Subject: Surge arrester for our 110 kV substations

We need a polymer-housed, gapless surge arrester to stand between each phase and earth, beside transformers and at line entries. We expect to build 2,000 a year. It is a middle-priced product: buyers compare prices, but a failure costs them far more than the arrester.

The network runs at up to 126 kV, 50 Hz. We need a rated voltage of 96 kV and a nominal discharge current of 10 kA, at which the voltage must stay below 280 kV. The outside must suit 550 kV impulse level, with at least 1,100 mm of air between live and earthed metal. Many sites are coastal or industrial, so creepage must be at least 31 mm per kV of highest system voltage. Temperatures run from -40 to +50 °C.

It stands upright on an existing pedestal with three M12 bolts on a 200 mm circle. The line clamp takes a 30 mm round terminal and needs 80 mm of clear length. The earth cable has a lug for an M12 bolt and always comes up midway between the same two pedestal bolts. Overall height must stay under 1,500 mm and mass under 45 kg. A crane lifts it by its top end.

The conductor pulls sideways on the terminal with up to 450 N, wind included, from any direction. Stations can feed 40 kA into a failed arrester for 0.2 s; it must then not throw heavy pieces about. We want 30 years with no service inside.

We make high-voltage apparatus, with our own machining, plate work, welding, presses and rubber moulding. Foundries, forges, plastics moulders, platers and makers of ceramics and composite profiles supply us.

## Design

**What the network and the conductor ask**

The bought zinc-oxide blocks are 64 mm across and 40 mm high, rated 4.6 kV each. Twenty give 92 kV, which is too little; 21 give 96.6 kV. At about 300 V/mm, their 840 mm hold 252 kV at 10 kA, below the 280 kV limit.

Creepage must reach 31 × 126 = 3,906 mm.

For strength I take 540 N, a fifth over the stated pull, at the very tip of the terminal. The arrester comes out 1,319 mm tall, so the pedestal sees 0.71 kN m. The lowest joint in the column lies 1,179 mm below the tip and sees 0.64 kN m.

**A solid core instead of a hollow one**

One choice is a glass-fibre tube with silicone sheds and the blocks loose inside. With a 75 mm bore it encloses about 1.2 litres of gas beside stressed blocks. That gas must stay dry for 30 years behind two seals, and the closed tube needs vents for a 40 kA fault.

I mould the silicone directly on the core instead, so no gas space is left. The core still needs something to hold it together. A closed glass wrap would trap arc gas like the tube. Eight separate rods leave windows 19 mm wide, through which gas can tear the silicone and escape while the rods hold back larger fragments.

**Keeping the block joints shut**

The blocks cannot take tension, so the rods must clamp them. A 64 mm round joint opens when the resultant force moves 8 mm off centre. The rods take about a fifth of the bending by their stiffness, so the clamp needs 0.64 kN m × 0.8 / 8 mm = 64 kN for life.

Disc springs are the usual way to keep such a force, but they sit in the current path and need a shunt round them. Glass-epoxy rods are soft enough to do the job themselves. Eight rods of 9.9 mm and 1,131 mm long give about 25 kN/mm, so 4 mm of stretch gives 100 kN. I allow 0.7 mm for creep and 0.2 mm for shrinkage in the cold: 3.1 mm × 25 kN/mm leaves about 77 kN.

**Anchoring a glass rod**

Each rod carries 12.5 kN. A cut thread would sever its outer fibres. I slit each end 1.6 mm wide and drive in a 55 mm wedge, which spreads the halves against a flared hole in the end fitting. Wedge and flare follow a 700 mm arc that reaches only 4.5 degrees, so friction locks the wedge.

The slit section has 61 mm² and carries 205 MPa. Bending round the arc adds 0.25 % strain, or about 110 MPa. The sum is near 320 MPa, against about 1,100 for the rod.

**Filling out the length**

Blocks, shims, discs and packings alone would put the fittings' bare rims 991 mm apart. Three 44 mm aluminium spacers bring that to 1,123 mm; two would leave 1,079 mm, short of the 1,100 asked.

Two 5 mm stabilising discs are threaded on the rods and cut their free length to 360 mm at most, against bowing. Fittings and spacers are aluminium 6061-T6. In steel they would add nearly 8 kg and break the mass limit.

**Sheds for salt and rain**

Sheds 210 mm across at 56 mm pitch, without smaller ones between, would need about 1,500 mm of housing to reach the creepage. That uses up the whole height. Thirty-two equal sheds on the present length would reach it too, but at 35 mm pitch, each dripping onto the edge of the next.

I alternate 20 sheds of 210 mm with 19 of 184 mm. Water from a large edge falls 13 mm outside the small shed below. Creepage comes to about 4,140 mm.

**Keeping water out**

The silicone bonds to the primed core, runs through four 8 mm holes in each fitting and fills a ring groove over the rod ends. The central M20 threads are blind, so no open hole leads into the core. A 2 mm cover shields the upper seal and the earth plate shields the lower one.

**The path for 40 kA**

Current enters by a 30 mm stud. Its M20 thread is the narrowest aluminium section: 245 mm², or 163 A/mm², for a rise of about 105 K in 0.2 s. At the bottom, an 8 mm steel earth plate carries a 34 mm wide tab with the lug hole. The tab is the hottest section: its 272 mm² of steel take 147 A/mm² and rise by about 250 K. From 50 °C that stays below the 419 °C at which its zinc melts. A pin through base and plate into the fitting fixes the tab midway between two feet.

**Standing on three bolts**

The base is a tripod bent from 8 mm S355 plate. A casting would need a pattern and machined faces; plate needs neither. The worst foot carries 0.71 kN m / (1.5 × 0.1 m) = 4.75 kN. At the edge of the backing washer, 60 mm inward, that bends a 121 mm wide section to 220 MPa, against a yield of 355. Plate of 6 mm would reach 390 MPa.

The deck stands 56 mm high, so the central bolt's head clears the pedestal by 22 mm.

**Making 2,000 a year**

- The housing is injected in a tool that splits lengthwise and shuts on the 10 mm metal rims.
- Wedges are needed at 32,000 a year, which pays for a die-casting tool.
- Fittings, terminal and spacers are turned from bar. Rods and packings are sawn from stock.
- Base, earth plate, cover, shims and disc blanks are laser-cut. Base holes close to bends are drilled after bending.
- Blocks, the M20 bolt, its conical and backing washers, and the grooved pin are bought.

**Order of assembly**

1. Wedge the rods into the lower fitting.
2. Stack the column between the rods in a jig, with 1 mm shims to bring its length within 0.5 mm.
3. Rest the upper fitting on the column and wedge it.
4. Pull the fittings apart with 110 kN, which proves every anchor. Slide in four 5 mm packings and let go. Of the 5 mm, 4 mm is rod stretch and 1 mm is bedding and column shortening.
5. Prime the core and mould the housing.
6. Press the pin into the base, lay the earth plate on it, set the moulded core on top and bolt it down from below. Then fit the cover and terminal.
7. Test reference voltage and partial discharge on each unit.

**Check against the brief**

- Rated voltage 96 kV: met, 96.6 kV.
- Nominal current 10 kA: met by the blocks' rating.
- Network at 126 kV: not shown yet. It puts 126 / √3 = 73 kV across the arrester, or 3.5 kV on each block, which the block maker must confirm for continuous duty.
- Below 280 kV at 10 kA: 252 kV by calculation; to be tested.
- Air path 1,100 mm: met, 1,123 mm between rims, and over 1,110 mm from an earth-lug bolt standing 20 mm proud.
- 550 kV impulse: to be tested.
- Creepage 3,906 mm: met, about 4,140 mm. The edges of large and small sheds are only 23 to 27 mm apart in height, so behaviour in rain and salt is to be tested.
- Height 1,500 mm: met, 1,319 mm.
- Mass 45 kg: met, about 40 kg.
- Pull 450 N: the joints should stay shut to about 650 N when settled and cold. That rests on the estimated 77 kN; to be tested.
- -40 to +50 °C: to be tested, with the clamp force.
- 40 kA for 0.2 s without heavy pieces thrown: to be tested.
- 30 years without service inside: to be tested. Rod creep is the main doubt, because no separate spring makes up for it; the 0.7 mm allowed must be confirmed on loaded rods before release.
- Pedestal, line clamp and earth lug: met, with 14 mm holes on 200 mm, 80 mm of clear 30 mm stud and a 13 mm lug hole.
- Lifting by the top: met. A 9 mm cross hole through flats 24 mm apart would take an 8 mm bolt but no standard shackle, and a crew that improvises could drop 40 kg. The terminal's end therefore has flats 15 mm apart and a 13 mm hole, which take a standard 1 t bow shackle with an 11 mm pin and a 17 mm jaw. Beside the hole, 2 × 6.5 × 15 = 195 mm² carry the 0.4 kN at about 2 MPa.
- Middle price: not costed. Parts and labour at 2,000 a year must be worked out before release. Sorting blocks and shimming each column is hand work that I accept to avoid springs.

design.py (build123d, millimetres) builds the pieces and their assembly, and ends with product, the parts list, where each made piece names the folder of its shop programs. Its other words: bodies: what moves as one, the first standing still; joins: how the copies of a body hold; order: each copy with the way it comes from, and how far; stands: false if it is held, hung or bolted down; mounted: what a wall, door or bench holds; set: formed after fitting; in_place: wound, tied or threaded where it sits; carries: the load of its use; yearly: how many are made in a year; spec: the ratings, loads, sizes and flows of such a product; tools: tool points with their payload.

FILE: design.py
"""Gapless metal-oxide surge arrester for 110 kV networks: a varistor column in a rod cage, moulded in silicone."""
from itertools import accumulate
from math import cos, pi, radians, sin, tan

from build123d import *


# Base: a tripod bent from plate
BASE_T, BASE_H = 8, 56
BEND_R = 10  # inside; wide enough for the plate to bend cold
BEND_K = 0.43
LEG_ANGLES = (270, 30, 150)
LEG_OUT, FOOT_TIP = 78, 117  # from the axis
LEG_W, FOOT_W = 98, 64
BOLT_CIRCLE, FOOT_HOLE = 200, 14  # three-bolt arrester pattern, M12
DECK_R = LEG_OUT - BASE_T - BEND_R
FOOT_R = LEG_OUT + BEND_R
LEG_STRAIGHT = BASE_H - 2 * (BASE_T + BEND_R)
BEND_LENGTH = pi / 2 * (BEND_R + BEND_K * BASE_T)
LEG_LENGTH = 2 * BEND_LENGTH + LEG_STRAIGHT

# Earth plate, locating pin and top cover
EARTH_T, TAB_W, TAB_R, TAB_ANGLE = 8, 34, 100, 210  # the tab's 272 mm2 carry 40 kA for 0.2 s
TAB_HOLE = 13  # takes the M12 bolt of a cable lug, DIN 46235
PIN_D, PIN_L, PIN_R, NOTCH_D = 8, 20, 56, 8.5
NOTCH_H = 5  # leaves half the rim unbroken for the mould to shut on
PIN_RIDGES_D, PIN_RIDGE_R = 8.3, 0.5  # three ridges grip the drilled hole
COVER_T = 2
COVER_HOLE = 20.8  # centres on the terminal's neck and clears its root radius

# Central thread: ISO 261 M20
THREAD, PITCH, CLEAR_HOLE = 20, 2.5, 21
TAP_H, DRILL_H, DRILL_POINT = 43, 51, 140  # blind, so that no water reaches the core
MOUTH_H = 4  # a counterbore clears the terminal's plain neck
BOLT_L, BOLT_AF, BOLT_HEAD = 65, 30, 12.5
WASHER_D, WASHER_BORE, WASHER_T, WASHER_FREE = 45, 21, 5, 6.4  # conical, DIN 6796
BACKING_D, BACKING_BORE, BACKING_T = 80, 23, 8  # DIN 1052; spreads the bolt's pull under the deck
TAP_DRILL = THREAD - PITCH
POINT_H = TAP_DRILL / 2 / tan(radians(DRILL_POINT / 2))

# Line terminal: round stud, IEC 62271-301
STUD_D, STUD_H, STUD_CHAMFER = 30, 110, 1
FLATS, FLAT_H, FLAT_ANGLE = 15, 30, 30
EYE_D, EYE_Z = 13, 95  # with the flats, takes a 1 t bow shackle: pin 11, jaw 17
SHANK_L, SHANK_CHAMFER, THREAD_L = 40, 2, 36  # the thread runs out and keeps its 245 mm2 for 40 kA

# Rod cage
RODS, ROD_R, ROD_D, ROD_HOLE = 8, 38, 9.9, 10  # the rods keep the column within 1 mm of the axis
ROD_LEAD_D = 12  # countersinks catch the eight rod ends
STRETCH = 4  # the rods are the column's spring: 100 kN new, 77 kN settled and cold; 64 kN keep the blocks shut
BOW_R = 700  # rod halves, wedge and flare follow one arc, which adds 0.25 % of tensile strain
WEDGE_H, WEDGE_W, WEDGE_TIP, WEDGE_LEAD = 55, 9.6, 1, 2
FLARE_H = 45
SLIT_W, SAW_D, SAW_OFFSET = 1.6, 125, 20  # the slit ends in the saw's arc, inside the close bore
FLOWS, FLOW_D = 4, 8

# End fitting
TRUNK_D, RIM_H = 110, 10
FITTING_D, FITTING_H = 102, 76
GROOVE_W, GROOVE_H = 16, 4  # silicone fills it and seals the rod ends
FIELD_R = 3  # eases the field at the buried edge
EDGE = 0.5

# Column
BLOCK_D, BLOCK_H, END_BLOCKS, MIDDLE_BLOCKS = 64, 40, 6, 9  # 21 blocks: 96 kV rated, 252 kV residual at 10 kA
SPACER_H = 44
SHIM_T, SHIMS = 1, 2  # blocks are picked in sets within 4 of length; none to four shims at each end bring that to 0.5
DISC_D, DISC_T, DISC_EDGE_R, DISC_HOLE = 92, 5, 2, 10.5  # each disc lies level with the root of a shed
PACKING_R, PACKING_L, PACKING_W = 20, 20, 16  # pass between the rods; 1280 mm2 carry clamp and current
PACKING_T = STRETCH + 1  # the wedges bed in and the column shortens by 1
HEIGHTS = {"Varistor": BLOCK_H, "Spacer": SPACER_H, "Shim": SHIM_T, "Stabilising disc": DISC_T}
STACK = ["Spacer", *SHIMS * ["Shim"], *END_BLOCKS * ["Varistor"], "Spacer", "Stabilising disc",
         *MIDDLE_BLOCKS * ["Varistor"], "Stabilising disc", *END_BLOCKS * ["Varistor"], *SHIMS * ["Shim"], "Spacer"]

# Sheds; heights are those of the tips
SHEDS, SHED_PITCH, SHED_Z, SMALL_ABOVE = 20, 56, 37, 30
LARGE_D, SMALL_D = 210, 184
TOP_SLOPE, TIP_R, ROOT_R, BLEND_R = 12, 1.5, 4, 9
UNDER_SLOPE = 5

# Heights in the core, from the lower fitting's outer face
*LEVELS, PACKING_Z = accumulate((HEIGHTS[name] for name in STACK), initial=FITTING_H)
BLOCK_ZS, SPACER_ZS, SHIM_ZS, DISC_ZS = ([z for z, name in zip(LEVELS, STACK) if name == kind] for kind in HEIGHTS)
CORE_H = PACKING_Z + PACKING_T + FITTING_H
ROD_L = CORE_H - 2 * GROOVE_H
ROD_CUT = ROD_L - STRETCH

# Heights above the pedestal
CORE_Z = BASE_H + EARTH_T
BOLT_Z = BASE_H - BASE_T - BACKING_T - WASHER_T
STUD_Z = CORE_Z + CORE_H + COVER_T

UP = (Align.CENTER, Align.CENTER, Align.MIN)
DOWN = (Align.CENTER, Align.CENTER, Align.MAX)
ROD_PLACES = PolarLocations(ROD_R, RODS).locations
FLOW_PLACES = PolarLocations(ROD_R, FLOWS, start_angle=180 / RODS).locations
PACKING_PLACES = PolarLocations(PACKING_R, RODS // 2, start_angle=-180 / RODS).locations
ENDS = [Location(), Location((0, 0, CORE_H), (180, 0, -360 / RODS))]


def bow(depth):
    """How far the wedge pushes each half of a rod aside, at a depth from the rod's end."""
    return (WEDGE_H - depth) ** 2 / (2 * BOW_R)


def shed(diameter):
    """Section of one shed, with the centre of its round tip at height 0."""
    with BuildSketch() as section:
        with BuildLine():
            tip = CenterArc((diameter / 2 - TIP_R, 0), TIP_R, -90 - UNDER_SLOPE, 180 + UNDER_SLOPE - TOP_SLOPE)
            under, top = tip @ 0, tip @ 1
            Polyline(top, (TRUNK_D / 2, top.Y + (top.X - TRUNK_D / 2) * tan(radians(TOP_SLOPE))),
                     (TRUNK_D / 2, under.Y + (under.X - TRUNK_D / 2) * tan(radians(UNDER_SLOPE))), under)
        make_face()
    return section.sketch


def fitting_body():
    with BuildPart() as body:
        Cylinder(FITTING_D / 2, FITTING_H, align=UP)
        fillet(edges().sort_by(Axis.Z)[-1], FIELD_R)
    return body.part


def disc_body():
    with BuildPart() as body:
        Cylinder(DISC_D / 2, DISC_T, align=UP)
        fillet(edges().filter_by(GeomType.CIRCLE), DISC_EDGE_R)
    return body.part


def make_housing():
    large, small, body, disc, packing = shed(LARGE_D), shed(SMALL_D), fitting_body(), disc_body(), make_packing()
    with BuildPart() as housing:
        with BuildSketch(Plane.XZ):
            with Locations((0, RIM_H)):
                Rectangle(TRUNK_D / 2, CORE_H - 2 * RIM_H, align=Align.MIN)
            with Locations([(0, SHED_Z + i * SHED_PITCH) for i in range(SHEDS)]):
                add(large)
            with Locations([(0, SHED_Z + SMALL_ABOVE + i * SHED_PITCH) for i in range(SHEDS - 1)]):
                add(small)
            roots = vertices().filter_by(lambda v: abs(v.X - TRUNK_D / 2) < 0.01).sort_by(Axis.Y)[1:-1]
            fillet(roots[::2], ROOT_R)
            fillet([vertices().sort_by_distance(top)[0] for top in roots[1::2]], BLEND_R)
        revolve(axis=Axis.Z)
        # room of the core; the silicone also fills the chamfers and hole clearances
        Cylinder(BLOCK_D / 2, PACKING_Z, align=UP, mode=Mode.SUBTRACT)
        with Locations(ENDS):
            add(body, mode=Mode.SUBTRACT)
        with Locations([(0, 0, z) for z in DISC_ZS]):
            add(disc, mode=Mode.SUBTRACT)
        with Locations((0, 0, PACKING_Z)), Locations(PACKING_PLACES):
            add(packing, mode=Mode.SUBTRACT)
        with Locations((0, 0, GROOVE_H)):
            with Locations(ROD_PLACES):
                Cylinder(ROD_D / 2, ROD_L, align=UP, mode=Mode.SUBTRACT)
            with Locations(FLOW_PLACES):  # silicone runs through the flow holes into the seal grooves
                Cylinder(FLOW_D / 2, ROD_L, align=UP)
        with BuildSketch(*[Plane(end) for end in ENDS]):
            Circle(ROD_R + GROOVE_W / 2)
            Circle(ROD_R - GROOVE_W / 2, mode=Mode.SUBTRACT)
        extrude(amount=GROOVE_H)
    return housing.part


def make_end_fitting():
    with BuildPart() as flare:  # opens along the rod circle, to 4.5 degrees at the outer face
        for depth in (0, FLARE_H / 2, FLARE_H):
            with BuildSketch(Plane((0, bow(depth) - bow(FLARE_H) - ROD_HOLE / 2, GROOVE_H + depth))):
                SlotCenterToCenter(ROD_HOLE, ROD_HOLE, rotation=90)
        loft()
        split(bisect_by=Plane.XZ, keep=Keep.BOTTOM)
        mirror(about=Plane.XZ)
    body = fitting_body()
    with BuildPart() as fitting:
        Cylinder(TRUNK_D / 2, RIM_H, align=UP)
        add(body)
        with Locations(Rot(X=180)):
            CounterBoreHole(THREAD / 2, CLEAR_HOLE / 2, MOUTH_H, TAP_H)
            Hole(TAP_DRILL / 2, DRILL_H)
        with Locations((0, 0, DRILL_H)):
            Cone(TAP_DRILL / 2, 0, POINT_H, align=UP, mode=Mode.SUBTRACT)
        with BuildSketch():
            Circle(ROD_R + GROOVE_W / 2)
            Circle(ROD_R - GROOVE_W / 2, mode=Mode.SUBTRACT)
        extrude(amount=GROOVE_H, mode=Mode.SUBTRACT)
        with Locations(ROD_PLACES):
            add(flare.part, mode=Mode.SUBTRACT)
            with Locations((0, 0, FITTING_H)):
                CounterSinkHole(ROD_HOLE / 2, ROD_LEAD_D / 2, FITTING_H - GROOVE_H - FLARE_H, 90)
        with Locations(FLOW_PLACES):
            Hole(FLOW_D / 2)
        with Locations((0, -PIN_R)):  # takes the locating pin below, and a hook spanner above
            Cylinder(NOTCH_D / 2, NOTCH_H, align=UP, mode=Mode.SUBTRACT)
    return fitting.part


def make_rod_blank(length=ROD_CUT):
    with BuildPart() as rod:
        Cylinder(ROD_D / 2, length, align=UP)
        with Locations((SAW_OFFSET, 0, 0), (SAW_OFFSET, 0, length)):
            Cylinder(SAW_D / 2, SLIT_W, rotation=(90, 0, 0), mode=Mode.SUBTRACT)
    return rod.part


def make_rod():
    """The rod as wedged and stretched: the halves of each slit end bow apart."""
    straight = make_rod_blank(ROD_L)
    with BuildPart() as rod:
        add(straight)
        with Locations((0, 0, WEDGE_H)):
            Box(2 * ROD_D, 2 * ROD_D, ROD_L - 2 * WEDGE_H, align=UP, mode=Mode.INTERSECT)
        levels = faces().filter_by(Plane.XY).group_by(Axis.Z)
        for way, halves in ((-1, levels[0]), (1, levels[-1])):
            for side, half in zip((-1, 1), halves.sort_by(Axis.Y)):
                loft([Pos(0, side * bow(depth), way * (WEDGE_H - depth)) * half for depth in (WEDGE_H, WEDGE_H / 2, 0)])
    return rod.part


def make_wedge():
    flank_h = WEDGE_H - WEDGE_LEAD
    with BuildPart() as wedge:
        with BuildSketch(Plane.YZ):
            with BuildLine():
                flank = ThreePointArc([(SLIT_W / 2 + bow(depth), depth) for depth in (0, flank_h / 2, flank_h)])
                Polyline(flank @ 1, (WEDGE_TIP / 2, WEDGE_H), (0, WEDGE_H), (0, 0), flank @ 0)
            make_face()
            mirror(about=Plane.YZ)
        extrude(amount=WEDGE_W / 2, both=True)
    return wedge.part


def make_spacer():
    with BuildPart() as spacer:
        Cylinder(BLOCK_D / 2, SPACER_H, align=UP)
        chamfer(edges().filter_by(GeomType.CIRCLE), EDGE)
    return spacer.part


def make_stabilising_disc():
    body = disc_body()
    with BuildPart() as disc:
        add(body)
        for places, diameter in ((ROD_PLACES, DISC_HOLE), (FLOW_PLACES, FLOW_D)):
            with Locations(places):
                Hole(diameter / 2)
            chamfer(edges(Select.LAST).filter_by(GeomType.CIRCLE), EDGE)
    return disc.part


def make_shim():
    with BuildPart() as shim:
        Cylinder(BLOCK_D / 2, SHIM_T, align=UP)
    return shim.part


def make_packing():
    with BuildPart() as packing:
        Box(PACKING_L, PACKING_W, PACKING_T, align=UP)
    return packing.part


def make_cover():
    with BuildPart() as cover:
        Cylinder(TRUNK_D / 2, COVER_T, align=UP)
        Hole(COVER_HOLE / 2)
    return cover.part


def make_earth_plate():
    with BuildPart() as plate:
        with BuildSketch():
            Circle(TRUNK_D / 2)
            with PolarLocations(TAB_R / 2, 1, TAB_ANGLE):
                SlotCenterToCenter(TAB_R, TAB_W)
            fillet(vertices().filter_by(lambda v: v.X < 0 and Vector(v).length < TAB_R), EARTH_T)
        extrude(amount=EARTH_T)
        Hole(CLEAR_HOLE / 2)
        with PolarLocations(TAB_R, 1, TAB_ANGLE):
            Hole(TAB_HOLE / 2)
        with Locations((0, -PIN_R)):
            Hole(NOTCH_D / 2)
    return plate.part


def make_terminal():
    with BuildPart() as terminal:
        Cylinder(STUD_D / 2, STUD_H, align=UP)
        chamfer(edges().sort_by(Axis.Z)[-1], STUD_CHAMFER)
        Cylinder(THREAD / 2, SHANK_L, align=DOWN)
        chamfer(edges().sort_by(Axis.Z)[0], SHANK_CHAMFER)
        with Locations((0, 0, STUD_H)), GridLocations(0, FLATS + STUD_D, 1, 2):
            Box(STUD_D, STUD_D, FLAT_H, align=DOWN, mode=Mode.SUBTRACT)
        with Locations(Location((0, 0, EYE_Z), (90, 0, 0))):
            Hole(EYE_D / 2)
    return terminal.part


def leg():
    """One leg along +x: down from the deck and out to its foot, tapering evenly through both bends."""
    mid = BEND_R + BASE_T / 2
    turns = [radians(a) for a in range(0, 91, 15)]
    # stations on the plate's middle: x, z, slope, developed length
    upper = [(DECK_R + mid * sin(a), BASE_H - BASE_T - BEND_R + mid * cos(a), a, BEND_LENGTH * a * 2 / pi) for a in turns]
    lower = [(DECK_R + FOOT_R - x, BASE_H - z, a, LEG_LENGTH - s) for x, z, a, s in reversed(upper)]
    with BuildPart() as part:
        for stations in (upper, [upper[-1], lower[0]], lower):
            for x, z, a, s in stations:
                with BuildSketch(Plane((x, 0, z), x_dir=(0, 1, 0), z_dir=(cos(a), 0, -sin(a)))):
                    Rectangle(LEG_W + (FOOT_W - LEG_W) * s / LEG_LENGTH, 2 * BASE_T)
            loft()
        with BuildSketch(Plane.XZ):
            with BuildLine():
                FilletPolyline((0, BASE_H - BASE_T / 2), (LEG_OUT - BASE_T / 2, BASE_H - BASE_T / 2),
                               (LEG_OUT - BASE_T / 2, BASE_T / 2), (FOOT_TIP, BASE_T / 2), radius=mid)
                offset(amount=BASE_T / 2)
            make_face()
        extrude(amount=LEG_W, both=True, mode=Mode.INTERSECT)
        with BuildSketch():
            with BuildLine():
                toe = ThreePointArc((FOOT_R, -FOOT_W / 2), (FOOT_TIP, 0), (FOOT_R, FOOT_W / 2))
                Line(toe @ 1, toe @ 0)
            make_face()
        extrude(amount=BASE_T)
        with Locations((BOLT_CIRCLE / 2, 0)):
            Hole(FOOT_HOLE / 2)
    return part.part


def make_base():
    one_leg = leg()
    with BuildPart() as base:
        with BuildSketch(Plane.XY.offset(BASE_H - BASE_T)):
            Polygon(*[Vector(DECK_R, side * LEG_W / 2).rotate(Axis.Z, a) for a in LEG_ANGLES for side in (-1, 1)], align=None)
        extrude(amount=BASE_T)
        Hole(CLEAR_HOLE / 2)
        with Locations([Rot(Z=a) for a in LEG_ANGLES]):
            add(one_leg)
        with Locations((0, -PIN_R)):
            Hole(PIN_D / 2)
    return base.part


def make_varistor():
    with BuildPart() as block:
        Cylinder(BLOCK_D / 2, BLOCK_H, align=UP)
    return block.part


def make_base_bolt():
    with BuildPart() as bolt:
        with BuildSketch():
            RegularPolygon(BOLT_AF / 2, 6, major_radius=False)
        extrude(amount=BOLT_HEAD)
        Cylinder(THREAD / 2, BOLT_L, align=DOWN)
    return bolt.part


def make_lock_washer():
    """A conical spring washer, pressed flat by the bolt."""
    with BuildPart() as washer:
        Cylinder(WASHER_D / 2, WASHER_T, align=UP)
        Hole(WASHER_BORE / 2)
    return washer.part


def make_backing_washer():
    with BuildPart() as washer:
        Cylinder(BACKING_D / 2, BACKING_T, align=UP)
        Hole(BACKING_BORE / 2)
    return washer.part


def make_locating_pin():
    with BuildPart() as pin:
        Cylinder(PIN_D / 2, PIN_L, align=UP)
        chamfer(edges().filter_by(GeomType.CIRCLE), PIN_D / 10)
        with PolarLocations(PIN_RIDGES_D / 2 - PIN_RIDGE_R, 3):  # raised by rolled grooves
            Cylinder(PIN_RIDGE_R, PIN_L / 2, align=UP)
    return pin.part


if __name__ == "__main__":
    core = Location((0, 0, CORE_Z))
    ends = [core * end for end in ENDS]
    fitting, rod, wedge, packing = make_end_fitting(), make_rod(), make_wedge(), make_packing()
    varistor, spacer, shim, disc = make_varistor(), make_spacer(), make_shim(), make_stabilising_disc()
    assembly = Compound(children=[
        Location() * make_base(),  # Base-1
        Location((0, -PIN_R, BASE_H - BASE_T)) * make_locating_pin(),  # Locating pin-1
        Location((0, 0, BASE_H)) * make_earth_plate(),  # Earth plate-1
        Location((0, 0, BOLT_Z + WASHER_T)) * make_backing_washer(),  # Backing washer-1
        Location((0, 0, BOLT_Z)) * make_lock_washer(),  # Lock washer-1
        Location((0, 0, BOLT_Z), (180, 0, 0)) * make_base_bolt(),  # Base bolt-1
        *[end * fitting for end in ends],  # End fitting
        *[core * place * Pos(Z=GROOVE_H) * rod for place in ROD_PLACES],  # Rod
        *[end * place * Pos(Z=GROOVE_H) * wedge for end in ends for place in ROD_PLACES],  # Wedge
        *[core * place * Pos(Z=PACKING_Z) * packing for place in PACKING_PLACES],  # Packing
        *[core * Pos(Z=z) * shim for z in SHIM_ZS],  # Shim
        *[core * Pos(Z=z) * spacer for z in SPACER_ZS],  # Spacer
        *[core * Pos(Z=z) * varistor for z in BLOCK_ZS],  # Varistor
        *[core * Pos(Z=z) * disc for z in DISC_ZS],  # Stabilising disc
        core * make_housing(),  # Housing-1
        Location((0, 0, STUD_Z - COVER_T)) * make_cover(),  # Cover-1
        Location((0, 0, STUD_Z), (0, 0, FLAT_ANGLE)) * make_terminal(),  # Terminal-1
    ])


def copies(name, count, first=1):
    return [f"{name}-{first + i}" for i in range(count)]


def from_above(*names, travel=FITTING_H):
    return {"put": list(names), "from": [0, 0, 1], "travel": travel}


def from_below(*names, travel=FITTING_H):
    return {"put": list(names), "from": [0, 0, -1], "travel": travel}


rods, packings = copies("Rod", RODS), copies("Packing", len(PACKING_PLACES))
column = [f"{name}-{STACK[:i + 1].count(name)}" for i, name in enumerate(STACK)]

product = {
    "name": "Polymer-housed outdoor surge arrester, 110 kV",
    "yearly": 2000,
    "pieces": {
        "Housing": {"folder": "housing", "material": "silicone HTV", "finish": "#7189a0 plastic"},
        "Base": {"folder": "base", "material": "structural steel S355", "finish": "zinc steel"},  # forming grade S355MC
        "Earth plate": {"folder": "earth_plate", "material": "mild steel S235", "finish": "zinc steel"},
        "Terminal": {"folder": "terminal", "material": "aluminium 6061-T6", "finish": "aluminium",
                     "threads": [{"male": True, "d": THREAD, "pitch": PITCH, "from": [0, 0, THREAD_L - SHANK_L], "to": [0, 0, -SHANK_L]}]},
        "Cover": {"folder": "cover", "material": "aluminium 5052-H32", "finish": "aluminium"},
        "End fitting": {"folder": "end_fitting", "material": "aluminium 6061-T6", "finish": "aluminium",
                        "threads": [{"male": False, "d": THREAD, "pitch": PITCH, "from": [0, 0, MOUTH_H], "to": [0, 0, TAP_H]}]},
        "Rod": {"folder": "rod", "material": "pultruded GRP", "finish": "#d5d8a8 plastic", "set": True},
        "Wedge": {"folder": "wedge", "material": "aluminium A380", "finish": "aluminium"},
        "Spacer": {"folder": "spacer", "material": "aluminium 6061-T6", "finish": "aluminium"},
        "Stabilising disc": {"folder": "stabilising_disc", "material": "aluminium 5052-H32", "finish": "aluminium"},
        "Shim": {"folder": "shim", "material": "aluminium 5052-H32", "finish": "aluminium"},
        "Packing": {"folder": "packing", "material": "aluminium 6061-T6", "finish": "aluminium"},
        "Varistor": {"bought": "ZnO varistor disc 64 x 40, metallised faces, rated 4.6 kV, 10 kA, 0.4 W",
                     "material": "ceramic ZnO varistor", "finish": "dark grey paint", "grams": 710},
        "Base bolt": {"bought": f"ISO4017 M{THREAD}x{BOLT_L}", "material": "stainless steel 304", "finish": "stainless steel"},
        "Lock washer": {"bought": f"conical spring washer DIN 6796, {WASHER_BORE} x {WASHER_D} x {WASHER_T}, free height {WASHER_FREE}",
                        "material": "stainless spring steel 301", "finish": "stainless steel", "grams": 49},
        "Backing washer": {"bought": "heavy washer DIN 1052, 23 x 80 x 8, hot-dip galvanised", "material": "mild steel S235",
                           "finish": "zinc steel", "grams": 290},
        "Locating pin": {"bought": f"half-length grooved pin ISO 8745, {PIN_D} x {PIN_L}", "material": "stainless steel 303",
                         "finish": "stainless steel", "grams": 8},
    },
    "bodies": {"arrester": ["Base-1"]},
    "joins": [
        ["Locating pin-1", "Base-1", "press"],
        *[[name, end, "stake"] for name in rods for end in copies("End fitting", 2)],
        *[["Housing-1", name, "overmould"] for name in copies("End fitting", 2) + copies("Wedge", 2 * RODS) + rods + column],
    ],
    "order": [
        {"group": "body", "steps": [
            {"put": ["End fitting-1"]}, from_above(*rods), from_below(*copies("Wedge", RODS)),
            *[from_above(name, travel=CORE_H) for name in column],  # the jig's guide bars centre them between the rods
            from_above("End fitting-2"),  # rests on the column while it is wedged
            from_above(*copies("Wedge", RODS, RODS + 1)),  # 6 kN each, against jaws that hold the rods level beside the spacer
            # a ram pulls the fittings apart by their threads with 110 kN, which proves every anchor and lets the packings in
            *[{"put": [name], "from": list(place.x_axis.direction), "travel": TRUNK_D / 2} for name, place in zip(packings, PACKING_PLACES)],
            {"put": ["Housing-1"], "in_place": "poured"}]},  # injected and cured round the primed core
        {"put": ["Base-1"]}, from_above("Locating pin-1"), from_above("Earth plate-1"), from_above("@body"),
        from_below("Backing washer-1"), from_below("Lock washer-1"),  # contact grease on both faces of the earth plate
        from_below("Base bolt-1"),  # A2-70 with anti-seize paste, 220 N m: 70 kN keep the seat shut to 1 kN m
        from_above("Cover-1"), from_above("Terminal-1"),  # bedded in contact grease, 100 N m; the fitting is held by its notch
    ],
    "stands": False,
    "mounted": ["Base-1"],
    "carries": [{"on": ["Terminal-1"], "newtons": 540, "way": [1, 0, 0]}],  # working pull of the line: 0.68 kN m at the deck
    "spec": {
        # amps is the standing leakage, ka the fault current for 0.2 s
        "volts": 110000, "hz": 50, "amps": 0.001, "ka": 40, "bil_kv": 550, "watts_lost": 8, "cooling": "AN",
        "size": [None, None, STUD_Z + STUD_H], "grams": 40000, "use": "outdoor", "celsius": [-45, 60],
        "mates": [["Earth plate-1", "lug M12", list(Vector(TAB_R, 0, CORE_Z).rotate(Axis.Z, TAB_ANGLE)), [0, 0, 1]],
                  ["Base-1", f"PCD {BOLT_CIRCLE}"], ["Terminal-1", f"round terminal {STUD_D}"]],
        "swap": {"pull": [0, 0, 1], "grip": "Terminal-1", "release": "three M12 foot bolts", "live": False, "tools": True},
    },
}
